**Kick-off: rubber track crawler undercarriage**

We are starting an undercarriage with two rubber tracks, to be sold through dealers to small makers of fruit pickers, lifting platforms and drilling rigs. They have a deck, an engine and a pump, but no running gear of their own. We plan 200 units a year, built to order.

**Load and travel**
- Payload is 2,200 kg, deck and equipment included. The deck supports must take 30 kN.
- Full speed is 3 km/h. Rated torque is 3,000 N m at each track's drive wheel.
- It must climb a 35 degree slope loaded, and hold there with the hydraulic supply off.
- On a kerb, the whole load of one track can rest on one point.
- A 20 mm stone caught between track and wheel must do no damage.

**Size**
- At most 2,100 mm long, 1,650 mm wide and 550 mm high, and 950 kg.
- No fixed part lower than 90 mm above firm ground.
- Nominal ground pressure of at most 60 kPa, for orchard soil.
- Customers will order other widths. A change of width must leave the drives and running gear alone.

**Interfaces**
- The host supplies 22 L/min to each side at up to 25 MPa. Working ports are G1/2, pilot and drain G1/4.
- The deck rests on level supports at least 600 mm apart along the machine. Its maker designs the fixing.

**Use and service**
- It works outdoors in mud, sand and standing water, and is pressure-washed.
- A dealer must be able to tension a track with ordinary workshop tools, and to change a track, a ground wheel or a drive without cutting or welding.

Choice of processes and suppliers is open.

**Design reasoning**

## What the slope, the kerb and reverse demand

I allow 800 kg for the undercarriage, so the loaded machine is 3,000 kg.

- **Slope:** 3,000 × 9.81 × sin 35° = 16.9 kN. With 10 % of the weight for rolling in soil, the tracks must pull 19.8 kN.
- **Holding:** 16.9 kN / 2 × 0.186 m = 1,570 N m at each sprocket.
- **Kerb:** 29.4 kN / 2 = 14.7 kN on one roller.
- **Reverse:** with the sprocket at the rear, both runs pull on the idler. At full torque that is 2 × 3,000 / 0.1856 = 32.3 kN. The idler must not yield to it, yet must yield to a stone.

## Layout

| Choice | Taken | Alternative | Why the alternative loses |
|---|---|---|---|
| Joining the sides | Two side frames, two crossbeams | One welded platform | Every width is a new platform; here only the beams' length changes |
| Track width | 300 mm | 250 mm | On 905 mm of flat track, 65 kPa against 54 |
| Drive | Small motor, 21.4:1 gearbox | Motor directly on the sprocket, about 840 cm³ | Its brake must hold 1,570 N m; behind the gearbox 73 N m is enough |
| Motor | Two-speed, 42 / 21 cm³ | One displacement | 42 cm³ alone gives about 1.6 km/h; 21 cm³ alone cannot climb the slope |
| Recoil | Two nested springs | Outer spring alone | For the same preload it reaches about 775 MPa at the stop, against 655 at most in the pair |

The gauge is 1,170 mm. The crossbeams stand 670 mm apart.

## Getting 3,000 N m out of 22 L/min

42 cm³ at 25 MPa gives 167 N m in theory, and 150 N m at 90 %. Two planetary stages share one 69-tooth ring: (1 + 69/15) × (1 + 69/23) − 1 = 21.4. At 94 % the sprocket gets 3,020 N m. In high range, 22 L/min at 93 % turns the motor at 970 rpm and the sprocket at 45 rpm. With 22 teeth of 53 mm pitch, that is 3.1 km/h.

The second planets run on the fixed spindle, so the ring gear turns. It is also the case, and carries the sprocket directly. The sprocket lies in the plane of the two main bearings, so track pull hardly tilts them.

Six wet discs brake the input shaft: 12 faces × 0.12 × 5.1 kN × 30 mm = 220 N m, or 4,700 N m at the sprocket. Disc springs close the brake. Oil on 1,460 mm² lifts it at 4 MPa.

At 4,700 N m the sprocket screws must resist 39 kN of slip. Nine M12 of class 12.9, at about 57 kN each and 0.12 friction, hold 62 kN. The eighteen M10 that hold the spindle face 49 kN and hold about 86 kN.

## An idler that must yield to stones but not to reverse

The springs are set to 32.6 kN and reach 46.7 kN after 25 mm, where a seat meets the rod's shoulder. A ram in a grease cylinder sets the track: 40 mm back to take it off, 40 mm forward for wear. The pressure at the stop is 46.7 kN / 1,590 mm² = 29 MPa; the cylinder is designed for 305 bar.

Two NJ 208 bearings carry the idler, at 23.4 kN each against 53 kN static. The shaft sees 23.4 kN × 62 mm on 40 mm diameter, or 230 MPa, hence 42CrMo4.

## Rollers, frame and crossbeams

Each of the eight bottom rollers has two 6208 bearings. On a kerb each bearing takes 7.4 kN against 19 kN static. Metal face seals close these rollers, the idlers and the drives against sand. One M16 bolt at each end holds a roller.

The side frame is an 8 mm channel, 220 wide and 212 deep. Our press brake cannot close so deep a U, so the lower part of the inner wall is welded on.

The beams are 150 × 150 × 8. With 15 kN at mid-span, bending is about 22 MPa. Their underside is 60 mm below the frame's top, and the frame's bend takes up 26 mm of that, so only 34 mm of their depth butts flat against the frame. Sloping cheeks and caps carry the rest down onto it. Under the rear beam, diaphragms line up with both walls. Under the front beam the yoke's travel takes the place of one, so that diaphragm stands 55 mm further back.

## Pieces at 200 a year

| Family | Material | Process and what it asks |
|---|---|---|
| Frame plates, guard, post | S355 | Laser-cut, some bent or bored, welded; no press tools |
| Crossbeams, guide bars | S355 | Sawn stock |
| Sprocket, idler, gear case | 42CrMo4 | Sand-cast, machined, hardened; 2° draft on the wheels' cast faces |
| Spindle | Ductile iron | Cast, turned, drilled, ground |
| Suns, planets, pins | 16MnCr5 | Turned, gears hobbed, case-hardened |
| First carrier, brake coupling | 42CrMo4 | Turned, then milled or toothed |
| Rollers, their shafts, end collars | C45 | Turned; running faces hardened |
| Tension rod; cylinder; gland | 42CrMo4, chromed; C45; ductile iron | Turned |
| Recoil springs | Spring steel | Hot-coiled, shot-peened, preset |

Bought: tracks with steel cores, motors, valve blocks, bearings, seals, brake discs, disc springs and fasteners.

## Hoses

The valve block has the two G1/2 ports and the G1/4 pilot; the drain is in the motor's end cap. The host's hoses pass between two ears on the end plate. The only line we fit is a 6 mm pipe from the valve block to the brake.

## Assembly and service

1. Weld the side frames, join them with the crossbeams, then paint.
2. Build the rollers and idlers, and fill them with oil.
3. Cage the springs in a press and slide each tensioner in from the nose.
4. Bolt in the rollers from below, then fit the gearboxes, motors and sprockets.
5. Draw the idlers back, lever on the tracks and pump in grease.

The grease valve is behind a plate with two screws. With the track off, a roller comes out after two bolts. The drive comes off its frame flange once track, brake pipe and motor are off.

## Check against the brief

| Target | Verdict |
|---|---|
| Payload 2,200 kg, supports 30 kN | Met in beam bending, 22 MPa against a yield of 355; the welded joints to the side frames and twist on uneven ground to be tested |
| 3 km/h | Not shown: 3.1 km/h, high range only, rests on an assumed 93 %; the supplier must confirm at least 88 %, or the 21 cm³ must shrink |
| 3,000 N m | Not shown: 3,020 N m, low range only, rests on assumed efficiencies and leaves under 1 % for the valve block's losses; motor rating to be confirmed, or the 42 cm³ must grow |
| Climb 35° | Pull met, 32.3 kN against 19.8, low range only; missed with most loads, as the machine tips, see below; grip to be tested |
| Hold at 35° | Brake torque met by calculation, 4,700 N m new and about 4,100 on worn discs, against 1,570; grip and tipping as in the climb |
| Kerb | Met for roller bearings, factor 2.6, or about 1.7 if one row of horns takes it all; the same load under an idler or sprocket, and in the side frame, is still to be worked out |
| 20 mm stone | Travel met, 25 mm of recoil; damage to the rubber to be tested |
| Length, width, height | Met: 1,830 mm new and 1,870 fully extended; 1,470; 495 |
| 950 kg | Estimated at 800 kg; to be weighed. The longer tracks and larger rollers, both still to be worked out, must fit into the 150 kg left |
| 90 mm clearance | Met by the frame, 103 mm; missed by the rollers' end collars, 76 mm, which hang directly above the belt. Rollers 2 × 14 = 28 mm larger would cure it, but would hit the recoil springs, so the side frames must change before release unless the buyer allows fixed parts above the belt to lie lower than 90 mm. To be worked out are frames that carry the springs 28 mm higher, and room for the larger rollers beside the idlers and front diaphragms. The model that follows has none of this. |
| 60 kPa | Met, 54 kPa, or 57 at the full 950 kg |
| Other widths | Met, only the crossbeams change |
| Supply and ports | Met: G1/2 working ports, G1/4 pilot and drain; valve block for 25 MPa and 40 L/min |
| Supports 600 mm apart | Met, 670 mm |
| Mud and washing | To be tested |
| Tensioning and exchange | No exchange needs a cut or a weld; levering a track on to be tested |

Weak spots, all of them still open:
- Stock orbital motors of this size are usually rated lower, so the supplier must confirm 150 N m at 25 MPa.
- Spring preload is only 1 % above the reverse pull. The track's own sag tension comes on top, so the idler is likely to yield at full torque. Springs with more preload must be worked out before release, and the idler shaft and grease cylinder checked for their higher load at the stop. A spring that is not preset would settle and lose that margin. These forces take a shear modulus of 81.5 GPa; at the 78.5 GPa usual for hot-coiled steel the preload would be 31.4 kN, below the reverse pull, so the final pair must be ordered to its load as set.
- The undercarriage may come out heavier than 800 kg; at 830 kg the loaded machine weighs 1 % more.
- Climbing 35° forwards, the loaded machine's centre of mass, if midway between the beams, must stay below 345 mm / tan 35° = 0.49 m above the ground, or it passes the last roller. With the beams' tops at 405 mm, few loads keep it that low. To be worked out are longer tracks that spread the rollers further, with their run over the sprockets, and the height limit that then remains for the deck makers. The model still has the shorter tracks and must not be released with them.
- Fully drawn back and recoiled, the idler clears the front roller by about 3 mm, or 2 mm with the play in its guides taken up. The frame's welding tolerance is yet to be set against that.
- The beams' tops are 90 mm below the tracks' tops, so a deck wider than 870 mm needs packers; the buyer is to be asked about them.
- The carrier roller has a lip seal, not a face seal, and must get one if mud passes the lip in the tests.

design.py (build123d, millimetres) builds the pieces and their assembly, and ends with product, the parts list, where each made piece names the folder of its shop programs. Its other words: bodies: what moves as one, the first standing still; joins: how the copies of a body hold; joints: a tree, each at 0 in the pose drawn; stops: copies that meet at the end of a range; couples: gears, screws, belts and cables; rolls: how it runs on the floor; springs: their two ends; order: each copy with the way it comes from, and how far; show: about six seconds of the product at work; along: threaded on before the wire is fixed; carries: the load of its use; yearly: how many are made in a year; spec: the ratings, loads, sizes and flows of such a product; drives: what moves each axis; tools: tool points with their payload; tolerances: datums, sizes and fits that matter, by piece. Part 1 of 3:

FILE: design.py
import functools
import math

from build123d import *


# ---------------------------------------------------------------- layout: x to the rear, the left track at -y
GAUGE = 1170
SPROCKET_X, SPROCKET_Z = 686, 250
IDLER_X, IDLER_Z = -690, 244  # where a new track is taut
ROLLER_FIRST_X, ROLLER_PITCH, ROLLERS = -440, 265, 4
CARRIER_X, CARRIER_SHIFT = 12, 9  # the carrier roller stands a little outside the track's middle
HEIGHT, LENGTH = 495, 1826
LEFT, RIGHT = -1, 1
SIDES = (LEFT, RIGHT)
LEAD = 1  # lead-in chamfer

# ---------------------------------------------------------------- rubber track 300 x 53 x 74; heights count outward from the cords
TRACK_W, TRACK_PITCH, LINKS = 300, 53, 74
TREAD_H, CROWN_H, EDGE_OUT_H, EDGE_IN_H, BED_H, CORE_H, HORN_H = 38, 15, 12, -8, -9, -16, -34
HORN_IN, HORN_OUT, HORN_LEAN, HORN_ROOT_L, HORN_TIP_L = 17, 44, 2, 44, 40
WING_REACH, WING_L = 108, 42
POCKET_W = 32
POCKET = [(22, -18), (14.5, -8), (14, -3), (10, 17)]  # half length and height of a sprocket pocket
LUG_TOP = [(38, 28), (36, 55), (-21, 130), (-40, 130), (-17, 60), (-36, 53), (-36, 28)]  # along, across
LUG_FLARE = [11, 17, 19, 10, 7, 9, 11]  # of each flank at the foot
LUG_FOOT_H = 4
SIPES, SIPE_FIRST, SIPE_PITCH, SIPE_DEPTH = 8, 37, 11, 1.5
FAN_RIBS, FAN_PITCH = 3, 7
PARTING_H, PARTING_BEAD, SEAM_X, SEAM_DEPTH = 3, 1, 543, 1.5  # the mould's lines: a bead along each edge, and a seam across the inner face
CROWN_R, HEEL_R, HEEL_OVER = 1500, 400, 110  # the track's curves over the carrier roller and at the ends of its ground run

# ---------------------------------------------------------------- side frame
FRAME_W, FRAME_T, FRAME_BEND_R = 220, 8, 18
FRAME_BOTTOM, FRAME_TOP, NOSE_X, TAIL_X = 103, 315, -745, 430
NOSE_Z, NOSE_RUN = 172, 155
SKIRT_TOP = 180  # the brake can't close so deep a U: the inner skirt's lower part is welded on
SLOT_W, SLOT_END_X, SLOT_R = 96, -445, 20
ACCESS_X, ACCESS_Z, ACCESS_L, ACCESS_H, ACCESS_T, ACCESS_R, ACCESS_SCREWS = -65, 228, 180, 130, 6, 25, 150
WINDOW_L, WINDOW_H, WINDOW_R = 126, 68, 12
RIB_X, RIB_L, RIB_W, RIB_T, RIB_NOSE, RIB_TAIL, RIB_LAND, RIB_Z = -700, 325, 28, 15, 50, 20, 10, (151, 268)
GUIDE_X, GUIDE_W, GUIDE_T, GUIDE_PLAY = -740, 30, 12, 1.5  # the play a side takes up rolled bar, welding and paint
BULKHEAD_X, BULKHEAD_T, BULKHEAD_BOTTOM, BULKHEAD_SNIPE = 90, 20, 200, 22
DIAPHRAGM_T, DIAPHRAGM_BOTTOM = 10, 205  # inside the channel, in line with the rear crossbeam's two walls
FRONT_DIAPHRAGM_X, FRONT_DIAPHRAGM_BOTTOM, SPRING_WAY_D, SPRING_WAY_W = (-345, -260), 125, 130, 80  # under the front crossbeam, round the recoil spring and behind the yoke's travel
END_T, END_W, END_TOP, END_R, EAR_H = 20, 234, 335, 25, 50
NOTCH_W, NOTCH_Z, NOTCH_R = 60, 150, 10
PLATE_IN, PLATE_T, PLATE_R = 66, 20, 120
GUARD_T, GUARD_EDGE = 10, 160
GUSSET_T, GUSSET_L, GUSSET_OUT, GUSSET_LAND, GUSSET_Z = 10, 80, 25, 8, (NOTCH_Z, 315)
POST_IN, POST_T, POST_L, POST_TOP, POST_SLIT = 59, 25, 80, 410, 3
POST_SCREW_X, POST_SEAT, POST_SCREW_DEPTH = 27, 17, 20
BEAM, BEAM_T, BEAM_R, BEAM_BOTTOM, BEAM_X = 150, 8, 16, 255, (-325, 345)
RAMP_SLOPE, RAMP_H = 48, 85  # the beams' ends slope down onto the side frames
BEAM_DRAIN_D = 8
CAP_T, CAP_W, CAP_R, CHEEK_T = 6, 142, 5, 15

# ---------------------------------------------------------------- wheels: z along the shaft, outward
ROLLER_D, ROLLER_W, FLANGE_D, FLANGE_W, WAIST_D, WAIST_W, ROLLER_FLANK = 110, 116, 134, 9, 96, 30, 4
ROLLER_BOLT_DEPTH = 33
ROLLER_PLAY = 0.3  # a side, to go in between the welded and painted skirts; the bolts draw them up to the shaft
CARRIER_D, CARRIER_IN, CARRIER_OUT = 84, -56, 64
CARRIER_CAP_Z, CARRIER_CAP_T, CARRIER_BOSS_D, CARRIER_BOSS_H = 51, 8, 28, 3
IDLER_D, IDLER_RIB_W, IDLER_RIM_W, IDLER_RIM_D = 336, 26, 84, 274
IDLER_WEB, IDLER_HUB_D = 16, 112
FIXTURE_D, FIXTURE_HOLES, IDLER_FIXTURE_PCD = 9, 4, 190  # holes in the web that hold the casting on the mill
DRAFT, CAST_R = 2, 6
# bore, outside, width, half the room between the pair, shaft collar; snap ring groove and thickness (DIN 472); lip seal's width
ROLLER_BEARING = dict(d=40, D=80, B=18, inner=46, collar=48, groove=83.5, ring=2.5)  # 6208, which also takes the flanges' thrust in a turn
CARRIER_BEARING = dict(d=25, D=52, B=15, inner=26, collar=31, groove=55, ring=2, seal=7)  # 6205
IDLER_BEARING = {**ROLLER_BEARING, "inner": 14, "separable": True}  # NJ 208, 53 kN static, ribs toward the shaft's collar
GROOVE_PLAY, SEAL_GAP, RING_LAND = 0.2, 2.5, 7
PRESS, BEARING_PRESS = 0.04, 0.02
COLLAR_D, COLLAR_BORE, COLLAR_T, COLLAR_EDGE, COLLAR_PLUG_R = 102, 36, 10, 5, 30  # the end collars of track rollers and idlers

# floating metal face seals: two lapped rings, each on a rubber toric that rolls between two ramps and so presses the faces together
WHEEL_SEAL, DRIVE_SEAL = dict(d=71, D=84), dict(d=182, D=195)
SEAL_RING_H, SEAL_FLANGE_T, SEAL_FACE_W, SEAL_RING_RAMP = 9, 2, 2.5, 15
TORIC_CORD, TORIC_SQUEEZED, TORIC_Z = 6.5, 5.2, 5.8
SEAL_SEAT_DEPTH, SEAL_SEAT_GAP, SEAL_SEAT_OVER, SEAL_SEAT_RAMP, SEAL_LIP, SEAL_LIP_L = 9, 2, 5.5, 10, 0.3, 1.8

# ---------------------------------------------------------------- tensioner
BLOCK_H, BLOCK_T, BLOCK_NOSE, BLOCK_TAIL, BLOCK_PLAY, BLOCK_BORE, BLOCK_LEAD = 60, 30, 45, 232, 2, 30, 6
BLOCK_RELIEF, YOKE_CORNER_R = 8, 12  # they clear the beads of the guide bars
SHAFT_PIN_D = 8
YOKE_T, YOKE_D, YOKE_BOLT_Z, YOKE_BOLT_DEPTH = 25, 112, 15, 24
# two nested springs of opposite hand, hot-coiled, shot-peened and preset: 32.6 kN as set, 46.7 kN at the stop; both runs pull 32.4 kN in reverse at full torque
SPRING_WIRE, SPRING_D, SPRING_COILS, SPRING_SET, SPRING_FREE = 24, 120, 8.5, 305, 361
INNER_WIRE, INNER_D, INNER_COILS, INNER_FREE = 13, 68, 15.5, 351
SEAT_SPIGOT_D, SEAT_SPIGOT_L, FRONT_SEAT_T, REAR_SEAT_T = 70, 10, 8, 15
ROD_THREAD, ROD_TIP, ROD_THREAD_L, ROD_D, ROD_LAND_D, ROD_PLAY, ROD_PIN_D = 24, 34, 40, 38, 40, 0.5, 5
RAM_D, RAM_TAPER, RAM_PLAY, RAM_BOLT_DEPTH = 45, 3, 0.08, 32
CYLINDER_D, CYLINDER_BORE, CYLINDER_BORE_L, CYLINDER_BASE, CYLINDER_STEM_D, CYLINDER_BOSS_D, CYLINDER_BOSS_L = 82, 52, 120, 20, 45, 30, BULKHEAD_T
CYLINDER_FLATS, CYLINDER_BOLT_DEPTH = 24, 26
GLAND_T, GLAND_L, GLAND_THREAD, GLAND_PITCH, GLAND_RELIEF = 10, 18, 64, 2, 4
GLAND_NECK_D, GLAND_NECK_L, GLAND_SEAT_D, GLAND_CORD = 61, 3.7, 65.6, 3
GLAND_HOLE_D, GLAND_HOLE_DEPTH, GLAND_HOLE_PCD = 6, 6, 69
WIPER_D, WIPER_W, WIPER_Z = 53, 4, -8
RAM_CORD, RAM_GROOVE_D, RAM_GROOVE_W, RAM_GROOVE_AT, BACKUP_T = 4, 51.4, 7, 2, 1.5
VALVE_Z, VALVE_THREAD, VALVE_THREAD_L, VALVE_SPOT_D, VALVE_SPOT_DEPTH = 35, 14, 12, 26, 2.5
RECOIL, SLACKEN, TAKE_UP = 25, 40, 40  # from a new, taut track: back to lift it off, and forward as it wears

# ---------------------------------------------------------------- travel drive: z outward from the track's middle
SPROCKET_TEETH, SPROCKET_TIP_D, SPROCKET_SEAT_D, SPROCKET_GAP_R, SPROCKET_FLANK, SPROCKET_TIP_R = 22, 394, 364, 13, 20, 5
SPROCKET_W, SPROCKET_RIM_D, SPROCKET_WEB = 26, 300, (-8, 6)
SPROCKET_BOLTS, SPROCKET_PCD = 9, 240
CASE_D, CASE_IN, CASE_OUT, CASE_FLANGE_D, CASE_FLANGE_T, CASE_ROOM_D = 212, -34, 120, 264, 20, 182
COVER_T, COVER_SCREWS, COVER_PCD, COVER_SCREW_DEPTH = 12, 18, 196, 13
COVER_SPIGOT_L, COVER_RECESS_D, COVER_RECESS_Z, COVER_GROOVE_D, COVER_GROOVE_W, COVER_CORD = 8, 166, 121, 178, 3.4, 2.5
PLUG_R, PLUG_ANGLES = 68, (10, 130, 190)
PLUG_THREAD, PLUG_THREAD_L, PLUG_WASHER, TAPER_PITCH = 16, 12, (16.2, 20, 1.5), 1  # DIN 908 M16 x 1.5 on DIN 7603 A; DIN 906 M8 x 1
BUTTON_D, BUTTON_L, BUTTON_SUNK = 20, 8, 4
SPIGOT_D, SPINDLE_FLANGE_D, SPINDLE_FLANGE_T, MOUNT_BOLTS, MOUNT_PCD = 165, 216, 16, 18, 192
SEAL_LAND_D, SEAL_LAND_L, SHOULDER_D = 164, 6, 160
NOSE_END, NUT_PITCH, NUT_D, NUT_W, NUT_RELIEF, NUT_HOLE_D, NUT_HOLE_DEPTH = 36, 2, 166, 14, 4, 4, 6
NUT_LOCK, NUT_LOCK_L = 4, 12
MAIN_BEARING = dict(d=150, D=190, B=20, inner=0, groove=194, ring=2.5)  # a pair of 71830, back to back, with a light ring
SLIP, MOUNT_PLAY = 0.06, 0.25  # play of a spigot, and of the drive in the welded frame

# two planetary stages in one ring: (1 + 69 / 15) x (1 + 69 / 23) - 1 = 21.4
MODULE, RING_TEETH, SHIFT, BACKLASH, RING_TIP_D = 2.5, 69, 0.3, 0.12, 168
# each planet pin is borne at both ends: in its carrier, and in a plate that is screwed and dowelled to the carrier's posts
FIRST = dict(sun=15, planet=27, count=3, z=93, width=17, pin=17, foot=14, cage=21, cage_l=15, washer=30, sunk=10,
             posts=(62, 136), plate=(62, 136, 8), screw=8, screw_l=20, screw_r=55, dowel=8, dowel_l=18, dowel_r=39)
SECOND = dict(sun=23, planet=23, count=4, z=37, width=32, pin=25, foot=20, cage=30, cage_l=26, washer=42, sunk=14,
              posts=(72, 146), plate=(68, 160, 10), screw=10, screw_l=30, screw_r=64, dowel=10, dowel_l=24, dowel_r=46)
WASHER_T, END_PLAY, NEEDLE_PLAY, FOOT_PLAY, POCKET_PLAY = 1, 0.3, 0.03, 0.03, 2
SPLINE_D, SUN_BORE, SUN_STUB_D, SUN_STUB_L, SUN_NECK_D = 60, 32, 42, 8, 27
PULLER_THREAD, PULLER_PCD = 8, 104

# spring-applied multi-disc brake
BRAKE_BORE, BRAKE_STEP_Z, BORE_LEAD_Z, PISTON_STEP_Z, BRAKE_LIFT = 72, -25, -45.5, -29, 2
PISTON_BORES, PISTON_PLAY, PISTON_BORE, PISTON_BOSS_D, PISTON_BOSS_BORE, BORE_LEAD = (78, 65), 0.06, 50, 56, 40, 3
PISTON_CORD, PISTON_GROOVE_DEPTH, PISTON_GROOVE_W, PISTON_GROOVES = 3, 2.35, 5.6, (-37, -17)
PACK_Z, DISCS, DISC_T, DISC_D, BRAKE_PLATE_T = -6.5, 6, 2.5, 70, 2
EAR_D, EARS, EAR_PCD, EAR_SLOT_Z = 18, 4, 66, -9
BACKING_T, BACKING_BOSS_D = 6.5, 56
BRAKE_RING = dict(D=72, groove=75, ring=2.5)
DISC_SPRING, DISC_SPRING_H, DISC_SPRINGS = dict(D=80, d=41, t=2.25), 4, 5  # DIN 2093 C 80, 5.2 high when free; in series, 6 of preload in all
SPRING_BORE, PILOT_DEPTH, SUPPORT_RING = 80.8, 6.5, (63, 80, 3)  # the bore guides the springs; DIN 988 S
STOP_RING, STOP_RING_Z = dict(D=80, groove=83.5, ring=2.5), (-77, -50.5)  # DIN 472, each behind a supporting ring: one keeps the springs in, the other stops the piston
COUPLING_D, COUPLING_IN, HUB_MODULE, HUB_TEETH, HUB_L = 39, -72, 1.5, 30, 30
PORT_R, PORT_ANGLE, PORT_Z, PASSAGE_D = 60, 10, -28, 6

# orbital motor with an SAE A flange: pilot 82.55, two bolts 106.4 apart, shaft 25 with a DIN 6885 key 8 x 7
PILOT_D, PILOT_L, MOTOR_BOLT_PITCH, MOTOR_BOLT_DEPTH = 82.55, 6, 106.4, 20
MOTOR_SEAL, MOTOR_SEAL_D, MOTOR_SEAL_DEPTH = (84, 2), 89, 1.5  # an O-ring under the flange keeps the gear oil in
SHAFT_D, SHAFT_L, KEY_W, KEY_H, KEY_L, KEY_SUNK, KEYWAY_TOP, KEY_Z = 25, 54, 8, 7, 32, 4, 15.8, (-52, 2)
MOTOR_FLANGE_T, MOTOR_FLANGE_D, MOTOR_EAR_D, MOTOR_BODY_D, MOTOR_BODY_L = 14, 96, 26, 78, 104
GEROTOR_D, GEROTOR_L, MOTOR_CAP_D, MOTOR_CAP_L, MOTOR_CAP_BOLTS, MOTOR_CAP_PCD = 88, 22, 85, 14, 7, 64
PORT_FACE_X, PORT_BOSS_W, PORT_BOSS_L = -54, 64, 66
BLOCK_X, BLOCK_Y, BLOCK_Z, BLOCK_MID_Z, BLOCK_SCREWS = 58, 84, 82, -170, (36, 44)
BLOCK_PLUGS = [(-78, 2), (-99, 30)]
PIPE_D, PIPE_WALL, PIPE_BEND_R = 6, 1, 18
G_HALF, G_QUARTER, WORK_PORT_L, PILOT_PORT_L = (20.955, 1.814), (13.157, 1.337), 16, 12  # ISO 228: diameter, pitch
BANJO_D, BANJO_W, BANJO_REACH, BANJO_SOCKET = 17, 12, 18, 7
BANJO_WASHER = (10.2, 16, 1)  # DIN 7603 A
BANJO_Y, BANJO_Z = -30, -202
PIPE_KNEES, PIPE_RISE, PIPE_RUN, PIPE_ANGLE = [(-40, -70, -204), (25, -46, -150)], 42, 36, -105  # the pipe passes beside the working port, clear of its fitting and spanner

# ---------------------------------------------------------------- sizes that follow
PITCH_R = SPROCKET_TEETH * TRACK_PITCH / (2 * math.pi)
TOOTH_STEP = 360 / SPROCKET_TEETH
TOOTH_PHASE = 2 * TOOTH_STEP - 180 / SPROCKET_BOLTS  # the same on both sides, one bolt further round on the right
ROLLER_X = [ROLLER_FIRST_X + k * ROLLER_PITCH for k in range(ROLLERS)]
ROLLER_Z = TREAD_H - HORN_H + ROLLER_D / 2
CARRIER_Z = HEIGHT - TREAD_H + HORN_H - CARRIER_D / 2
IDLER_TREAD_R = PITCH_R + HORN_H
INSIDE_W = FRAME_W - 2 * FRAME_T
ROLLER_SHAFT_END = INSIDE_W / 2 - ROLLER_PLAY
END_X = TAIL_X + END_T
POST_OUT = CARRIER_SHIFT - POST_IN - POST_T / 2
BEAM_TOP = BEAM_BOTTOM + BEAM
BEAM_L = GAUGE - FRAME_W
RAMP_RUN = RAMP_H / math.tan(math.radians(RAMP_SLOPE))
CAP_L = RAMP_H / math.sin(math.radians(RAMP_SLOPE))
GUIDE_L = FRONT_DIAPHRAGM_X[0] - GUIDE_X
BLOCK_IN = INSIDE_W / 2 - BLOCK_PLAY - BLOCK_T
YOKE_X = IDLER_X + BLOCK_TAIL
SPRING_X = YOKE_X + YOKE_T + FRONT_SEAT_T
INNER_X, INNER_SET = SPRING_X + SEAT_SPIGOT_L, SPRING_SET - 2 * SEAT_SPIGOT_L
RAM_X = SPRING_X + SPRING_SET + REAR_SEAT_T
ROD_X = YOKE_X - ROD_TIP
ROD_STOP_X = INNER_X + RECOIL
CYLINDER_X = RAM_X + SLACKEN + GLAND_T
RAM_L = SLACKEN + GLAND_T + GLAND_L + TAKE_UP
CYLINDER_L = BULKHEAD_X - CYLINDER_X
MOTOR_Z = -PLATE_IN - PLATE_T
SPINDLE_FLANGE_Z = -PLATE_IN + SPINDLE_FLANGE_T
COVER_OUT = CASE_OUT + COVER_T
TEETH_END = CASE_OUT - COVER_SPIGOT_L
FIRST_CARRIER_Z = FIRST["z"] - WASHER_T - FIRST["sunk"]
SUN_END = COVER_RECESS_Z + BUTTON_SUNK - BUTTON_L - END_PLAY
PACK_END = PACK_Z + DISCS * DISC_T + (DISCS + 1) * BRAKE_PLATE_T
BRAKE_RING_Z = PACK_END + BACKING_T
PILOT_BORE = PILOT_D + 0.05
SUPPORT_Z = [z + STOP_RING["ring"] for z in STOP_RING_Z]
PISTON_BACK = SUPPORT_Z[1] + SUPPORT_RING[2] + BRAKE_LIFT
PISTON_SEAT_Z = SUPPORT_Z[0] + SUPPORT_RING[2] + DISC_SPRINGS * DISC_SPRING_H
BLOCK_FRONT = PORT_FACE_X - BLOCK_X
RATIO = (1 + RING_TEETH / FIRST["sun"]) * (1 + RING_TEETH / SECOND["sun"]) - 1
CLEAR = {6: 6.6, 8: 9, 10: 11, 12: 13.5, 16: 17.5}
SCREW_SINK = {6: 11, 10: 18}
COARSE = {4: 0.7, 5: 0.8, 6: 1, 8: 1.25, 10: 1.5, 12: 1.75, 16: 2, 20: 2.5, 24: 3}
CAP_HEAD = {6: (10, 5), 8: (13, 6), 10: (16, 8), 12: (18, 10)}  # ISO 4762: head, key
HEX_HEAD = {12: (18, 7.5), 16: (24, 10), 20: (30, 12.5)}  # ISO 4017: flats, height
SUNK_HEAD = {8: (17.92, 5, 18), 10: (22.4, 6, 22.5)}  # ISO 10642: head, key, countersink
WASHER = {12: (13, 24, 2.5), 16: (17, 30, 3)}  # ISO 7089
THICK_WASHER, RAM_WASHER = (13, 35, 5), (21, 50, 8)  # DIN 6340 M12 and M20
NUT_AF, NUT_H = 36, 21.5  # ISO 4032 M24
ROD_PIN_Z = ROD_TIP - NUT_H - ROD_PIN_D / 2 - 0.5
UP, DOWN = (Align.CENTER, Align.CENTER, Align.MIN), (Align.CENTER, Align.CENTER, Align.MAX)


# ================================================================ sketches
def polar(r, angle):
    return r * math.cos(math.radians(angle)), r * math.sin(math.radians(angle))


def circle_of(count, d, start=0):
    return [polar(d / 2, start + k * 360 / count) for k in range(count)]


def chamfered(points):
    """The corners of an outline; a third number is that corner's chamfer."""
    out = []
    for k, p in enumerate(points):
        if len(p) == 2:
            out.append(p)
            continue
        for q in (points[k - 1], points[(k + 1) % len(points)]):
            step = p[2] / math.dist(p[:2], q[:2])
            out.append((p[0] + (q[0] - p[0]) * step, p[1] + (q[1] - p[1]) * step))
    return out


def outline(points, plane=Plane.XY):
    """A closed sketch; a third number is that corner's radius."""
    turn = sum(a[0] * b[1] - a[1] * b[0] for a, b in zip(points, [*points[1:], points[0]]))
    with BuildSketch() as sketch:
        Polygon(*[p[:2] for p in points[::1 if turn > 0 else -1]], align=None)
        for p in points:
            if len(p) == 3:
                fillet(sketch.vertices().sort_by_distance((p[0], p[1], 0))[0], p[2])
    return plane * sketch.sketch


def half_section(points):
    """Radius and height of a turned piece, to be revolved about z."""
    return outline(chamfered(points), Plane.XZ)


def both_ends(points):
    return [*points, *[(p[0], -p[1], *p[2:]) for p in reversed(points) if p[1]]]


def ring_section(bore, outside, low, high, edge=0):
    e = (edge,) if edge else ()
    return [(bore / 2, low, *(e if bore else ())), (outside / 2, low, *e), (outside / 2, high, *e), (bore / 2, high, *(e if bore else ()))]


def flank(teeth, module, shift, backlash, root, tip, steps=6):
    """Radius and half angle along one flank of a 20 degree involute tooth, from the root up."""
    pressure, pitch = math.radians(20), module * teeth / 2
    base = pitch * math.cos(pressure)
    involute = lambda r: math.sqrt(max((r / base) ** 2 - 1, 0)) - math.acos(min(base / r, 1))
    half = (module * (math.pi / 2 + 2 * shift * math.tan(pressure)) - backlash) / (2 * pitch) + involute(pitch)
    start = max(base, root)
    return [(r, math.degrees(half - involute(r))) for r in [root] * (root < base) + [start + (tip - start) * (k / steps) ** 1.4 for k in range(steps + 1)]]


def gear(teeth, module, shift, backlash, z, root=None, tip=None):
    """A spur gear's outline at height z, with a tooth on +x."""
    root, tip = root or module * (teeth / 2 - 1.25 + shift), tip or module * (teeth / 2 + 1 + shift)
    side, step = flank(teeth, module, shift, backlash, root, tip), 360 / teeth
    radial = side[0][1] == side[1][1]
    with BuildSketch(Plane.XY.offset(z)) as sketch:
        with BuildLine():
            for k in range(teeth):
                for way in (-1, 1):
                    points = [polar(r, k * step + way * a) for r, a in side]
                    if radial:
                        Line(*points[:2])
                    Spline(*points[radial:])
                ThreePointArc(*[polar(tip, k * step + way * side[-1][1]) for way in (-1, 0, 1)])
                ThreePointArc(polar(root, k * step + side[0][1]), polar(root, (k + 0.5) * step), polar(root, (k + 1) * step - side[0][1]))
        make_face()
    return sketch.sketch


def drilled(d, depth, tap=None, tap_depth=0, point=140):
    """A blind hole down from z = 0 with the drill's point; a thread stands at its major diameter."""
    mouth = [(tap / 2, 0), (tap / 2, -tap_depth), (d / 2, -tap_depth)] if tap else [(d / 2, 0)]
    with BuildPart(mode=Mode.PRIVATE) as hole:
        revolve(half_section([(0, 0), *mouth, (d / 2, -depth), (0, -depth - d / 2 / math.tan(math.radians(point / 2)))]), Axis.Z)
    return hole.part


def tapped(m, depth):
    return drilled(m - COARSE[m], depth + 3 * COARSE[m], m, depth)


def facing(origin, way):
    return Plane(origin, z_dir=way).location


# ================================================================ rubber track
def track_bends():
    """Middle, radius, and first and last angle of each bend of the cord line, counterclockwise from the sprocket."""
    bends = [(SPROCKET_X, SPROCKET_Z, PITCH_R), (CARRIER_X, HEIGHT - TREAD_H - CROWN_R, CROWN_R), (IDLER_X, IDLER_Z, PITCH_R),
             (ROLLER_X[0], TREAD_H + HEEL_R, HEEL_R), (ROLLER_X[-1] + HEEL_OVER, TREAD_H + HEEL_R, HEEL_R)]
    leave = [math.degrees(math.atan2(b[1] - a[1], b[0] - a[0]) - math.acos((a[2] - b[2]) / math.dist(a[:2], b[:2]))) % 360 for a, b in zip(bends, [*bends[1:], bends[0]])]
    return [(*bend, leave[k - 1] - 360 * (k == 0), leave[k]) for k, bend in enumerate(bends)]


def on_bend(bend, angle):
    x, z = polar(bend[2], angle)
    return Vector(bend[0] + x, 0, bend[1] + z)


def link_places(offset):
    """A frame on the cord line at each link: x along it, z outward. Offset 0 is at a sprocket tooth."""
    bends, runs = track_bends(), []
    for bend, after in zip(bends, [*bends[1:], bends[0]]):
        runs += [(bend, bend[2] * math.radians(bend[4] - bend[3]), True), (bend, (on_bend(after, after[3]) - on_bend(bend, bend[4])).length, False)]
    total, places = sum(run[1] for run in runs), []
    for k in range(LINKS):
        s = (PITCH_R * math.radians(TOOTH_PHASE - bends[0][3]) + (k + offset) * total / LINKS) % total
        for bend, length, curved in runs:
            if s <= length:
                break
            s -= length
        angle = bend[3] + math.degrees(s / bend[2]) if curved else bend[4]
        nx, nz = polar(1, angle)
        along = Vector(-nz, 0, nx)
        places.append(Plane(on_bend(bend, angle) + along * (0 if curved else s), x_dir=along, z_dir=(nx, 0, nz)).location)
    return places


def flared(points, flares):
    """The outline with each edge moved outward by its own flare."""
    lines = []
    for a, b, flare in zip(points, [*points[1:], points[0]], flares):
        nx, ny = (b[1] - a[1]) / math.dist(a, b), (a[0] - b[0]) / math.dist(a, b)
        lines.append((nx, ny, nx * a[0] + ny * a[1] + flare))
    return [((c * e - b * f) / (a * e - b * d), (a * f - c * d) / (a * e - b * d)) for (a, b, c), (d, e, f) in zip([lines[-1], *lines], lines)]


def tread_lug():
    foot = flared(LUG_TOP, LUG_FLARE)
    top_tip, foot_tip = [Vector((p[2][0] + p[3][0]) / 2, p[2][1], h) for p, h in ((LUG_TOP, TREAD_H), (foot, LUG_FOOT_H))]
    with BuildPart(mode=Mode.PRIVATE) as lug:
        loft([outline(foot, Plane.XY.offset(LUG_FOOT_H)), outline(LUG_TOP, Plane.XY.offset(TREAD_H))], ruled=True)
        with BuildSketch(Plane.YZ):
            with Locations(*[(SIPE_FIRST + k * SIPE_PITCH, TREAD_H) for k in range(SIPES)]):
                RegularPolygon(SIPE_DEPTH, 4)
        extrude(amount=TRACK_PITCH, both=True, mode=Mode.SUBTRACT)
        with BuildSketch(Plane(top_tip + (top_tip - foot_tip) * 0.1, x_dir=(1, 0, 0), z_dir=(0, *tuple(foot_tip - top_tip)[1:]))):
            with GridLocations(FAN_PITCH * 0.7, 0, FAN_RIBS, 1):
                RegularPolygon(SIPE_DEPTH * 0.7, 4)
        extrude(amount=(foot_tip - top_tip).length * 0.85, dir=(foot_tip - top_tip).normalized(), mode=Mode.SUBTRACT)
    return lug.part


def core_wing():
    """One side of a steel core under its rubber: the guide horn and the wing."""
    with BuildPart(mode=Mode.PRIVATE) as core:
        extrude(outline([(HORN_IN + HORN_LEAN, 0), (WING_REACH, 0), (WING_REACH, EDGE_IN_H), (HORN_OUT, CORE_H - 2), (HORN_IN + HORN_LEAN, CORE_H - 2)], Plane.YZ), WING_L / 2, both=True)
        loft([outline([(-l / 2, a), (l / 2, a), (l / 2, b), (-l / 2, b)], Plane.XY.offset(h))
              for l, a, b, h in ((HORN_TIP_L, HORN_IN + HORN_LEAN, HORN_OUT - HORN_LEAN, HORN_H), (HORN_ROOT_L, HORN_IN, HORN_OUT + HORN_LEAN, BED_H + 2))], ruled=True)
    return core.part


def make_track():
    bends, half = track_bends(), TRACK_W / 2 - PARTING_BEAD
    bead = [(PARTING_H + PARTING_BEAD, half), (PARTING_H, TRACK_W / 2), (PARTING_H - PARTING_BEAD, half)]
    section = both_ends([(CROWN_H, HORN_OUT), (EDGE_OUT_H, half, 3), *bead, (EDGE_IN_H, half, 5), (BED_H, HORN_OUT + 6), (BED_H, HORN_IN + 8), (CORE_H, HORN_IN + 5)])
    lug, wing, teeth, cores = tread_lug(), core_wing(), link_places(0), link_places(0.5)
    other_lug = lug.mirror(Plane.XZ)
    with BuildPart(mode=Mode.PRIVATE) as pocket:
        extrude(outline([*POCKET, *[(-s, h) for s, h in reversed(POCKET)]], Plane.XZ), POCKET_W / 2, both=True)
    with BuildPart() as track:
        for bend, after in zip(bends, [*bends[1:], bends[0]]):
            start, end = [outline(section, Plane(on_bend(bend, a), x_dir=(polar(1, a)[0], 0, polar(1, a)[1]), z_dir=(-polar(1, a)[1], 0, polar(1, a)[0]))) for a in bend[3:]]
            revolve(start, Axis((bend[0], 0, bend[1]), (0, -1, 0)), bend[4] - bend[3])
            run = on_bend(after, after[3]) - on_bend(bend, bend[4])
            extrude(end, run.length, dir=run.normalized())
        add([pocket.part.moved(place) for place in teeth], mode=Mode.SUBTRACT)
        with BuildSketch(Plane(min(teeth, key=lambda place: (place.position - Vector(SEAM_X, 0, 0)).length) * Pos(0, 0, EDGE_IN_H) * Rot(90, 0, 0))):
            Rectangle(SEAM_DEPTH, 2 * SEAM_DEPTH)
        extrude(amount=TRACK_W / 2, both=True, mode=Mode.SUBTRACT)
        add([(lug if k % 2 else other_lug).moved(place) for k, place in enumerate(teeth)] + [wing.moved(place * Rot(0, 0, turn)) for place in cores for turn in (0, 180)])
        Box(2 * LENGTH, 2 * TRACK_W, HEIGHT, align=UP, mode=Mode.INTERSECT)
    return track.part


# ================================================================ frame
def channel_section(plane):
    r, o, i = FRAME_BEND_R, FRAME_W / 2, INSIDE_W / 2
    return outline([(-o, FRAME_BOTTOM), (-i, FRAME_BOTTOM), (-i, FRAME_TOP - FRAME_T, r), (i, FRAME_TOP - FRAME_T, r), (i, SKIRT_TOP), (o, SKIRT_TOP),
                    (o, FRAME_TOP, r + FRAME_T), (-o, FRAME_TOP, r + FRAME_T)], plane)


def make_left_side_frame():
    with BuildPart() as frame:
        extrude(channel_section(Plane.YZ.offset(NOSE_X)), TAIL_X - NOSE_X)
        extrude(outline([(NOSE_X, FRAME_BOTTOM), (NOSE_X + NOSE_RUN, FRAME_BOTTOM), (NOSE_X, NOSE_Z)], Plane.XZ), FRAME_W, both=True, mode=Mode.SUBTRACT)
        extrude(outline([(NOSE_X, -SLOT_W / 2), (SLOT_END_X, -SLOT_W / 2, SLOT_R), (SLOT_END_X, SLOT_W / 2, SLOT_R), (NOSE_X, SLOT_W / 2)], Plane.XY.offset(FRAME_TOP)), -FRAME_T, mode=Mode.SUBTRACT)
        with BuildSketch(Plane.XZ):
            with Locations(*[(x, ROLLER_Z) for x in ROLLER_X]):
                Circle(CLEAR[16] / 2)
        extrude(amount=FRAME_W, both=True, mode=Mode.SUBTRACT)
        with BuildSketch(Plane.XZ):
            with Locations((ACCESS_X, ACCESS_Z)):
                RectangleRounded(WINDOW_L, WINDOW_H, WINDOW_R)
                with GridLocations(ACCESS_SCREWS, 0, 2, 1):
                    Circle(8 / 2)
        extrude(amount=FRAME_W, mode=Mode.SUBTRACT)
    return frame.part


def make_right_side_frame():
    with BuildPart() as frame:
        add(make_left_side_frame())
        mirror(about=Plane.XZ, mode=Mode.REPLACE)
    return frame.part


def make_inner_skirt():
    with BuildPart() as skirt:
        extrude(outline([(NOSE_X + NOSE_RUN, FRAME_BOTTOM), (TAIL_X, FRAME_BOTTOM), (TAIL_X, SKIRT_TOP), (NOSE_X, SKIRT_TOP), (NOSE_X, NOSE_Z)]), FRAME_T / 2, both=True)
        with Locations(*[(x, ROLLER_Z) for x in ROLLER_X]):
            Hole(CLEAR[16] / 2)
    return skirt.part


def make_end_plate():
    """x across the frame, toward the machine's middle; y up. The host's hoses pass between its two ears."""
    w, n = END_W / 2, NOTCH_W / 2
    with BuildPart() as plate:
        extrude(outline([(-w, FRAME_BOTTOM, NOTCH_R), (-n, FRAME_BOTTOM), (-n, NOTCH_Z, NOTCH_R), (n, NOTCH_Z, NOTCH_R), (n, FRAME_BOTTOM), (GUARD_EDGE, FRAME_BOTTOM),
                         (GUARD_EDGE, FRAME_BOTTOM + EAR_H), (w, FRAME_BOTTOM + EAR_H, NOTCH_R), (w, END_TOP - EAR_H, NOTCH_R), (GUARD_EDGE, END_TOP - EAR_H),
                         (GUARD_EDGE, END_TOP), (-w, END_TOP, END_R)]), END_T)
    return plate.part


def channel_inside(bottom):
    """The room in the channel above a height, about the tensioner's axis."""
    w, top, low = INSIDE_W / 2, FRAME_TOP - FRAME_T - IDLER_Z, bottom - IDLER_Z
    return outline(chamfered([(-w, low), (w, low), (w, top, BULKHEAD_SNIPE), (-w, top, BULKHEAD_SNIPE)]))


def make_diaphragm():
    with BuildPart() as plate:
        extrude(channel_inside(DIAPHRAGM_BOTTOM), DIAPHRAGM_T)
    return plate.part


def make_front_diaphragm():
    with BuildPart() as plate:
        with BuildSketch():
            add(channel_inside(FRONT_DIAPHRAGM_BOTTOM))
            Circle(SPRING_WAY_D / 2, mode=Mode.SUBTRACT)
            Rectangle(SPRING_WAY_W, SPRING_WAY_D, align=(Align.CENTER, Align.MIN), mode=Mode.SUBTRACT)
        extrude(amount=DIAPHRAGM_T)
    return plate.part


def make_bulkhead():
    with BuildPart() as plate:
        extrude(channel_inside(BULKHEAD_BOTTOM), BULKHEAD_T)
        with BuildSketch():
            Circle(CYLINDER_BOSS_D / 2 + ROD_PLAY / 2)
            Rectangle(CYLINDER_FLATS + ROD_PLAY, 2 * CYLINDER_BOSS_D, mode=Mode.INTERSECT)
        extrude(amount=BULKHEAD_T, mode=Mode.SUBTRACT)
    return plate.part


def make_guide_bar():
    with BuildPart() as bar:
        with BuildSketch(Plane.YZ):
            Rectangle(GUIDE_W, GUIDE_T)
        extrude(amount=GUIDE_L)
    return bar.part


def make_nose_rib():
    with BuildPart() as rib:
        extrude(outline([(0, 0), (RIB_L, 0), (RIB_L, RIB_LAND), (RIB_L - RIB_TAIL, RIB_W, RIB_LAND), (RIB_NOSE, RIB_W, RIB_LAND), (0, RIB_LAND)]), RIB_T / 2, both=True)
    return rib.part


def guard_legs():
    """For the upper and the lower leg: the angle at which it leaves the round, and its length to the end plate."""
    legs = []
    for z, way in ((END_TOP, -1), (FRAME_BOTTOM, 1)):
        dx, dz, r = END_X - SPROCKET_X, z - SPROCKET_Z, PLATE_R + GUARD_T
        angle = math.degrees(math.atan2(dz, dx) + way * math.acos(r / math.hypot(dx, dz)))
        legs.append((angle, min((polar(q, angle)[0] - dx) / abs(polar(1, angle)[1]) for q in (PLATE_R, r))))
    return legs


def motor_plate_outline():
    """The area between the guard and the end plate, about the drive's axis."""
    (upper, _), (lower, _) = guard_legs()
    a, b = Vector(polar(PLATE_R, upper)), Vector(polar(PLATE_R, lower))
    lengths = [(p.X + SPROCKET_X - END_X) * PLATE_R / abs(p.Y) for p in (a, b)]
    with BuildSketch() as sketch:
        with BuildLine():
            ThreePointArc(b, (PLATE_R, 0), a)
            Polyline(a, a + Vector(polar(lengths[0], upper + 90)), b + Vector(polar(lengths[1], lower - 90)), b)
        make_face()
    return sketch.sketch


def make_motor_plate():
    with BuildPart() as plate:
        extrude(motor_plate_outline(), PLATE_T / 2, both=True)
        Hole(SPIGOT_D / 2)
        chamfer(plate.edges().filter_by(GeomType.CIRCLE).filter_by(lambda e: abs(e.radius - SPIGOT_D / 2) < 0.01), LEAD)
        with PolarLocations(MOUNT_PCD / 2, MOUNT_BOLTS):
            Hole(CLEAR[10] / 2)
    return plate.part


def make_motor_guard():
    (upper, upper_l), (lower, lower_l) = guard_legs()
    with BuildPart() as guard:
        with BuildSketch():
            with BuildLine():
                for r in (PLATE_R, PLATE_R + GUARD_T):
                    ThreePointArc(polar(r, lower), (r, 0), polar(r, upper))
                for angle, run in ((upper, Vector(polar(upper_l, upper + 90))), (lower, Vector(polar(lower_l, lower - 90)))):
                    a, b = Vector(polar(PLATE_R, angle)), Vector(polar(PLATE_R + GUARD_T, angle))
                    Polyline(a, a + run, b + run, b)
            make_face()
        extrude(amount=(GUARD_EDGE - PLATE_IN) / 2, both=True)
    return guard.part


def make_gusset():
    with BuildPart() as gusset:
        extrude(outline(chamfered([(0, -GUSSET_OUT), (GUSSET_LAND, -GUSSET_OUT), (GUSSET_L, PLATE_IN - GUSSET_LAND), (GUSSET_L, PLATE_IN), (0, PLATE_IN, 12)])), GUSSET_T / 2, both=True)
    return gusset.part


def make_carrier_post():
    """About the roller's axis; y up."""
    top, bottom = POST_TOP - CARRIER_Z, FRAME_TOP - CARRIER_Z
    with BuildPart() as post:
        with BuildSketch():
            with Locations((0, (top + bottom) / 2)):
                Rectangle(POST_L, top - bottom)
            Circle(CARRIER_BEARING["d"] / 2, mode=Mode.SUBTRACT)
        extrude(amount=POST_T / 2, both=True)
        chamfer(post.edges().filter_by(GeomType.CIRCLE), LEAD / 2)
        with Locations((POST_L / 2, 0, 0)):
            Box(POST_L, POST_SLIT, POST_T, mode=Mode.SUBTRACT)
        with Locations(facing((POST_SCREW_X, top, 0), (0, 1, 0))):
            CounterBoreHole(CLEAR[10] / 2, SCREW_SINK[10] / 2, top - POST_SEAT, top)
        with Locations(facing((POST_SCREW_X, -POST_SLIT / 2, 0), (0, 1, 0))):
            add(tapped(10, POST_SCREW_DEPTH), mode=Mode.SUBTRACT)
    return post.part


def make_crossbeam():
    with BuildPart() as beam:
        with BuildSketch(Plane.XZ):
            RectangleRounded(BEAM, BEAM, BEAM_R)
            RectangleRounded(BEAM - 2 * BEAM_T, BEAM - 2 * BEAM_T, BEAM_R - BEAM_T, mode=Mode.SUBTRACT)
        extrude(amount=BEAM_L / 2, both=True)
        Cylinder(BEAM_DRAIN_D / 2, BEAM, align=DOWN, mode=Mode.SUBTRACT)
    return beam.part


def make_beam_cheek():
    """x outward from the crossbeam's end, y up from the frame's top; it fits round the frame's bend."""
    r = FRAME_BEND_R + FRAME_T
    with BuildPart() as cheek:
        with BuildSketch():
            add(outline([(0, RAMP_H), (RAMP_RUN, 0), (r, 0), (r, -r / 2), (0, -r / 2)]))
            with Locations((r, -r)):
                Circle(r, mode=Mode.SUBTRACT)
        extrude(amount=CHEEK_T / 2, both=True)
    return cheek.part


def make_beam_cap():
    with BuildPart() as cap:
        extrude(outline([(-CAP_W / 2, 0), (CAP_W / 2, 0), (CAP_W / 2, CAP_L, CAP_R), (-CAP_W / 2, CAP_L, CAP_R)]), CAP_T)
    return cap.part


def make_access_plate():
    with BuildPart() as plate:
        with BuildSketch():
            RectangleRounded(ACCESS_L, ACCESS_H, ACCESS_R)
        extrude(amount=ACCESS_T)
        with Locations((0, 0, ACCESS_T)), GridLocations(ACCESS_SCREWS, 0, 2, 1):
            CounterSinkHole(CLEAR[8] / 2, SUNK_HEAD[8][2] / 2, counter_sink_angle=90)
    return plate.part


# ================================================================ rollers and idler
def housing(b):
    """The outer rings turn, so their seats are N7. Ball bearings' inner rings stand on js5 seats, where their own undersize makes a light press."""
    return b["D"] - BEARING_PRESS


def journal(b):
    """A roller bearing's inner ring comes apart from its rollers, so its seat is m6."""
    return b["d"] + (BEARING_PRESS if b.get("separable") else 0)


def ring_z(b):
    return b["inner"] + b["B"]


def seal_z(b):
    return ring_z(b) + b["ring"] + SEAL_GAP


def groove_points(b):
    """A snap ring's groove in a bore, from its outer side inward."""
    high = ring_z(b) + b["ring"] + GROOVE_PLAY
    return [(housing(b) / 2, high), (b["groove"] / 2, high), (b["groove"] / 2, ring_z(b)), (housing(b) / 2, ring_z(b))]


def hub_end(b):
    """The end of a wheel's hub, beyond the snap ring's land and the face seal's seat."""
    return ring_z(b) + RING_LAND + SEAL_SEAT_DEPTH


def collar_z(b):
    """The shoulder that an end collar is pressed up to: it sets the face seal's height."""
    return hub_end(b) + SEAL_SEAT_GAP + SEAL_SEAT_DEPTH


def ramp_r(seal, depth):
    return (seal["D"] + SEAL_SEAT_OVER) / 2 + SEAL_LIP - (depth - SEAL_LIP_L) * math.tan(math.radians(SEAL_SEAT_RAMP))


def seal_seat(seal, mouth, way):
    """A toric's seat, from its mouth to its floor: the lip that keeps it in, then the ramp. way is +1 where the floor lies toward +z."""
    r = (seal["D"] + SEAL_SEAT_OVER) / 2
    return [(r + SEAL_LIP, mouth), (r, mouth + way * SEAL_LIP), (r, mouth + way * SEAL_LIP_L / 2), *[(ramp_r(seal, depth), mouth + way * depth) for depth in (SEAL_LIP_L, SEAL_SEAT_DEPTH)]]


def hub_bore(b):
    """One half of a wheel's bore, from the hub's end inward."""
    floor = hub_end(b) - SEAL_SEAT_DEPTH
    return [*seal_seat(WHEEL_SEAL, hub_end(b), -1), (housing(b) / 2 + LEAD, floor), (housing(b) / 2, floor - LEAD), *groove_points(b)]


def end_collar_section():
    back = SEAL_SEAT_DEPTH + COLLAR_T
    return [(COLLAR_D / 2, 0, LEAD), (COLLAR_D / 2, back, COLLAR_EDGE), (COLLAR_BORE / 2, back, LEAD / 2), (COLLAR_BORE / 2, SEAL_SEAT_DEPTH, LEAD * 0.6), *seal_seat(WHEEL_SEAL, 0, 1)[::-1]]


def make_end_collar():
    """It carries the standing half of the face seal. The wheel is filled with SAE 30 oil through one collar's plug, and vents through the other's."""
    with BuildPart() as collar:
        revolve(half_section(end_collar_section()), Axis.Z)
        with Locations((COLLAR_PLUG_R, 0)):
            Hole(8 / 2)
    return collar.part


def track_roller_section():
    b, end = ROLLER_BEARING, ROLLER_W / 2
    return both_ends([(WAIST_D / 2, WAIST_W / 2), (ROLLER_D / 2, WAIST_W / 2 + ROLLER_FLANK), (ROLLER_D / 2, end - FLANGE_W - ROLLER_FLANK), (FLANGE_D / 2, end - FLANGE_W),
                      (FLANGE_D / 2, end, 2), (COLLAR_D / 2, end, 2), (COLLAR_D / 2, hub_end(b), LEAD), *hub_bore(b)])


def make_track_roller():
    with BuildPart() as roller:
        revolve(half_section(track_roller_section()), Axis.Z)
    return roller.part


COLLAR_SEAT_D = COLLAR_BORE + 1.5 * PRESS


def wheel_shaft_points(b):
    """From the collar between the bearings to the seat of the end collar."""
    return [(b["collar"] / 2, b["inner"], LEAD / 2), (journal(b) / 2, b["inner"]), (journal(b) / 2, collar_z(b), LEAD / 2), (COLLAR_SEAT_D / 2, collar_z(b))]


def roller_shaft_section():
    return both_ends([*wheel_shaft_points(ROLLER_BEARING), (COLLAR_SEAT_D / 2, ROLLER_SHAFT_END, LEAD), (0, ROLLER_SHAFT_END)])


def make_roller_shaft():
    with BuildPart() as shaft:
        revolve(half_section(roller_shaft_section()), Axis.Z)
        with Locations(*[facing((0, 0, way * ROLLER_SHAFT_END), (0, 0, way)) for way in SIDES]):
            add(tapped(16, ROLLER_BOLT_DEPTH), mode=Mode.SUBTRACT)
    return shaft.part


def carrier_roller_section():
    b = CARRIER_BEARING
    return [(CARRIER_D / 2, CARRIER_IN, 2), (CARRIER_D / 2, CARRIER_OUT, 2), (housing(b) / 2, CARRIER_OUT, 2), *both_ends(groove_points(b)), (housing(b) / 2, CARRIER_IN, LEAD)]


def make_carrier_roller():
    with BuildPart() as roller:
        revolve(half_section(carrier_roller_section()), Axis.Z)
    return roller.part


def carrier_shaft_section():
    b, back = CARRIER_BEARING, -POST_IN - POST_T
    return [(0, back), (b["d"] / 2, back, LEAD), (b["d"] / 2, -b["inner"]), (b["collar"] / 2, -b["inner"], LEAD / 2), (b["collar"] / 2, b["inner"], LEAD / 2),
            (b["d"] / 2, b["inner"]), (b["d"] / 2, ring_z(b) + 2, LEAD), (0, ring_z(b) + 2)]


def make_carrier_shaft():
    with BuildPart() as shaft:
        revolve(half_section(carrier_shaft_section()), Axis.Z)
    return shaft.part


def carrier_cap_section():
    r, top = (housing(CARRIER_BEARING) + 2 * PRESS) / 2, CARRIER_CAP_T + CARRIER_BOSS_H
    return [(8 / 2, 0), (r, 0, LEAD), (r, CARRIER_CAP_T, LEAD / 2), (CARRIER_BOSS_D / 2, CARRIER_CAP_T), (CARRIER_BOSS_D / 2, top, LEAD), (8 / 2, top)]


def make_carrier_cap():
    with BuildPart() as cap:
        revolve(half_section(carrier_cap_section()), Axis.Z)
    return cap.part


def idler_skin(end):
    """The cast outline of one half, from the parting to the hub's end."""
    lean = math.tan(math.radians(DRAFT))
    rib, rim, web = IDLER_RIB_W / 2, IDLER_RIM_W / 2, IDLER_WEB / 2
    return [(IDLER_D / 2, 0), (IDLER_D / 2 - rib * lean, rib, 4), (IDLER_TREAD_R + 6 * lean, rib, 3), (IDLER_TREAD_R - (rim - rib - 6) * lean, rim, 3), (IDLER_RIM_D / 2 + (rim - web) * lean, rim, 3),
            (IDLER_RIM_D / 2, web, 2 * CAST_R), (IDLER_HUB_D / 2, web, 2 * CAST_R), (IDLER_HUB_D / 2 - (end - web) * lean, end)]


def make_idler():
    with BuildPart() as idler:
        revolve(outline(both_ends([*idler_skin(hub_end(IDLER_BEARING)), *hub_bore(IDLER_BEARING)]), Plane.XZ), Axis.Z)
        with PolarLocations(IDLER_FIXTURE_PCD / 2, FIXTURE_HOLES):
            Hole(FIXTURE_D / 2)
    return idler.part


def idler_shaft_section():
    end, r = BLOCK_IN + BLOCK_T - LEAD, (BLOCK_BORE - SLIP) / 2
    return both_ends([*wheel_shaft_points(IDLER_BEARING), (COLLAR_SEAT_D / 2, BLOCK_IN, LEAD / 2), (r, BLOCK_IN), (r, end, LEAD), (0, end)])


def make_idler_shaft():
    with BuildPart() as shaft:
        revolve(half_section(idler_shaft_section()), Axis.Z)
        with Locations(*[facing((0, 0, way * (BLOCK_IN + BLOCK_T / 2)), (0, 1, 0)) for way in SIDES]):
            Hole(SHAFT_PIN_D / 2)
    return shaft.part

# ================================================================ tensioner
def make_slide_block():
    h = BLOCK_H / 2
    with BuildPart() as block:
        extrude(outline(chamfered([(-BLOCK_NOSE, -h, BLOCK_LEAD), (BLOCK_TAIL, -h), (BLOCK_TAIL, h), (-BLOCK_NOSE, h, BLOCK_LEAD)])), BLOCK_T / 2, both=True)
        extrude(outline(chamfered([(-h, -BLOCK_T / 2), (h, -BLOCK_T / 2), (h, BLOCK_T / 2, BLOCK_RELIEF), (-h, BLOCK_T / 2, BLOCK_RELIEF)]), Plane.YZ), BLOCK_TAIL, both=True, mode=Mode.INTERSECT)
        Hole(BLOCK_BORE / 2)
        chamfer(block.edges().filter_by(GeomType.CIRCLE), LEAD * 0.6)
        with Locations(facing((0, 0, 0), (0, 1, 0))):
            Hole(SHAFT_PIN_D / 2)
        with Locations(*[facing((BLOCK_TAIL, way * YOKE_BOLT_Z, 0), (1, 0, 0)) for way in SIDES]):
            add(tapped(12, YOKE_BOLT_DEPTH), mode=Mode.SUBTRACT)
    return block.part


YOKE_BOLTS = [(a * (BLOCK_IN + BLOCK_T / 2), b * YOKE_BOLT_Z) for a in SIDES for b in SIDES]


def make_yoke():
    with BuildPart() as yoke:
        with BuildSketch() as plan:
            RectangleRounded(2 * (BLOCK_IN + BLOCK_T - LEAD), BLOCK_H - 2 * LEAD, YOKE_CORNER_R)
            Circle(YOKE_D / 2)
            fillet(plan.vertices().filter_by(lambda v: abs(math.hypot(v.X, v.Y) - YOKE_D / 2) < 0.01 and abs(v.Y) > 1), 12)
        extrude(amount=YOKE_T)
        Hole((ROD_THREAD + ROD_PLAY) / 2)
        with Locations(*YOKE_BOLTS):
            Hole(CLEAR[12] / 2)
    return yoke.part


def spring_seat_section(hole, t):
    bore = hole / 2
    return [(bore, -t, LEAD * 0.6), (SPRING_D / 2, -t, LEAD), (SPRING_D / 2, 0, LEAD / 2), (SEAT_SPIGOT_D / 2, 0), (SEAT_SPIGOT_D / 2, SEAT_SPIGOT_L, 2), (bore, SEAT_SPIGOT_L, LEAD * 0.6)]


def make_front_spring_seat():
    with BuildPart() as seat:
        revolve(half_section(spring_seat_section(ROD_THREAD + ROD_PLAY, FRONT_SEAT_T)), Axis.Z)
    return seat.part


def make_rear_spring_seat():
    with BuildPart() as seat:
        revolve(half_section(spring_seat_section(ROD_LAND_D, REAR_SEAT_T)), Axis.Z)
    return seat.part


def make_recoil_spring():
    with BuildPart() as spring:
        revolve(half_section(ring_section(SPRING_D - 2 * SPRING_WIRE, SPRING_D, 0, SPRING_SET)), Axis.Z)
    return spring.part


def make_inner_recoil_spring():
    """It stands on the seats' spigots, and the rod guides it."""
    with BuildPart() as spring:
        revolve(half_section(ring_section(INNER_D - 2 * INNER_WIRE, INNER_D, 0, INNER_SET)), Axis.Z)
    return spring.part


def tension_rod_section():
    stop, ram, r = ROD_STOP_X - ROD_X, RAM_X - ROD_X, (RAM_D - RAM_PLAY) / 2
    end, land, seat = ram + RAM_L, (ROD_LAND_D + 1.5 * PRESS) / 2, ram - REAR_SEAT_T - SEAT_SPIGOT_L
    return [(0, 0), (ROD_THREAD / 2, 0, 2), (ROD_THREAD / 2, stop), (ROD_D / 2, stop, LEAD), (ROD_D / 2, seat - 3), (land, seat), (land, ram), (r, ram, LEAD / 2),
            (r, end - RAM_TAPER), (r - LEAD, end), (0, end)]


def make_tension_rod():
    with BuildPart() as rod:
        revolve(half_section(tension_rod_section()), Axis.Z)
        with Locations(facing((0, 0, ROD_PIN_Z), (0, 1, 0))):
            Hole(ROD_PIN_D / 2)
        with Locations((0, 0, RAM_X - ROD_X + RAM_L)):
            add(tapped(20, RAM_BOLT_DEPTH), mode=Mode.SUBTRACT)
    return rod.part


def cylinder_gland_section():
    r = RAM_D / 2
    grooves = [p for d, z, w in ((RAM_GROOVE_D, RAM_GROOVE_AT, RAM_GROOVE_W), (WIPER_D, WIPER_Z, WIPER_W)) for p in ((r, z + w), (d / 2, z + w), (d / 2, z), (r, z))]
    return [(r, -GLAND_T, LEAD / 2), (CYLINDER_D / 2, -GLAND_T, LEAD), (CYLINDER_D / 2, 0, LEAD / 2), (GLAND_NECK_D / 2, 0), (GLAND_NECK_D / 2, GLAND_NECK_L),
            (GLAND_THREAD / 2, GLAND_NECK_L), (GLAND_THREAD / 2, GLAND_L, 1.5), (r, GLAND_L, LEAD / 2), *grooves]


GLAND_HOLES = circle_of(4, GLAND_HOLE_PCD, 45)


def make_cylinder_gland():
    """M64 x 2, with holes for a pin spanner. It guides and seals the ram, and stops it both ways: the spring seat meets its face, the washer on the ram its inner end."""
    with BuildPart() as gland:
        revolve(half_section(cylinder_gland_section()), Axis.Z)
        with Locations(*[facing((*p, -GLAND_T), (0, 0, -1)) for p in GLAND_HOLES]):
            add(drilled(GLAND_HOLE_D, GLAND_HOLE_DEPTH), mode=Mode.SUBTRACT)
    return gland.part


GLAND_RELIEF_Z = (GLAND_L + 1, GLAND_L + 1 + GLAND_RELIEF)


def grease_cylinder_section():
    base, end, r, thread = CYLINDER_BORE_L + CYLINDER_BASE, CYLINDER_L + CYLINDER_BOSS_L, CYLINDER_BORE / 2, GLAND_THREAD / 2
    return [(GLAND_SEAT_D / 2, 0, LEAD * 0.8), (CYLINDER_D / 2, 0, LEAD / 2), (CYLINDER_D / 2, base, 3), (CYLINDER_STEM_D / 2, base), (CYLINDER_STEM_D / 2, CYLINDER_L, LEAD), (CYLINDER_BOSS_D / 2, CYLINDER_L),
            (CYLINDER_BOSS_D / 2, end, LEAD), (0, end), (0, CYLINDER_BORE_L), (r, CYLINDER_BORE_L), (r, GLAND_RELIEF_Z[1], LEAD), (thread + 0.5, GLAND_RELIEF_Z[1]),
            (thread + 0.5, GLAND_RELIEF_Z[0]), (thread, GLAND_RELIEF_Z[0]), (thread, GLAND_NECK_L), (GLAND_SEAT_D / 2, GLAND_NECK_L)]


def make_grease_cylinder():
    with BuildPart() as cylinder:
        revolve(half_section(grease_cylinder_section()), Axis.Z)
        with Locations(*[(way * (CYLINDER_FLATS + CYLINDER_BOSS_D) / 2, 0, CYLINDER_L) for way in SIDES]):
            Box(CYLINDER_BOSS_D, CYLINDER_BOSS_D, CYLINDER_BOSS_L, align=UP, mode=Mode.SUBTRACT)
        with Locations((0, 0, CYLINDER_L + CYLINDER_BOSS_L)):
            add(tapped(12, CYLINDER_BOLT_DEPTH), mode=Mode.SUBTRACT)
        with Locations(facing((CYLINDER_D / 2, 0, VALVE_Z), (1, 0, 0))):
            CounterBoreHole(VALVE_THREAD / 2, VALVE_SPOT_D / 2, VALVE_SPOT_DEPTH, CYLINDER_D / 2)
    return cylinder.part


# ================================================================ travel drive
def sprocket_teeth(z, inset):
    """The toothed outline at height z, drawn in by the draft; a tooth on +x."""
    seat, gap, tip, nose = SPROCKET_SEAT_D / 2, SPROCKET_GAP_R + inset, SPROCKET_TIP_D / 2 - inset, SPROCKET_TIP_R - inset
    start = Vector(seat, 0) + Vector(polar(gap, 90 + SPROCKET_FLANK))
    way, into = Vector(polar(1, SPROCKET_FLANK)), Vector(polar(1, SPROCKET_FLANK + 90))
    off = start + into * nose
    middle = off + way * (math.sqrt(off.dot(way) ** 2 - off.dot(off) + (tip - nose) ** 2) - off.dot(way))
    end, crest = middle - into * nose, middle.normalized() * tip
    corner = middle + ((end - middle) + (crest - middle)).normalized() * nose
    with BuildSketch(Plane.XY.offset(z)) as sketch:
        with BuildLine():
            for k in range(SPROCKET_TEETH):
                at = lambda p, side, turn=0: Vector(p.X, side * p.Y).rotate(Axis.Z, (k + 0.5 + turn) * TOOTH_STEP)
                ThreePointArc(at(start, -1), at(Vector(seat - gap, 0), 1), at(start, 1))
                for side in SIDES:
                    Line(at(start, side), at(end, side))
                    ThreePointArc(at(end, side), at(corner, side), at(crest, side))
                ThreePointArc(at(crest, 1), polar(tip, (k + 1) * TOOTH_STEP), at(crest, -1, 1))
        make_face()
    return sketch.sketch
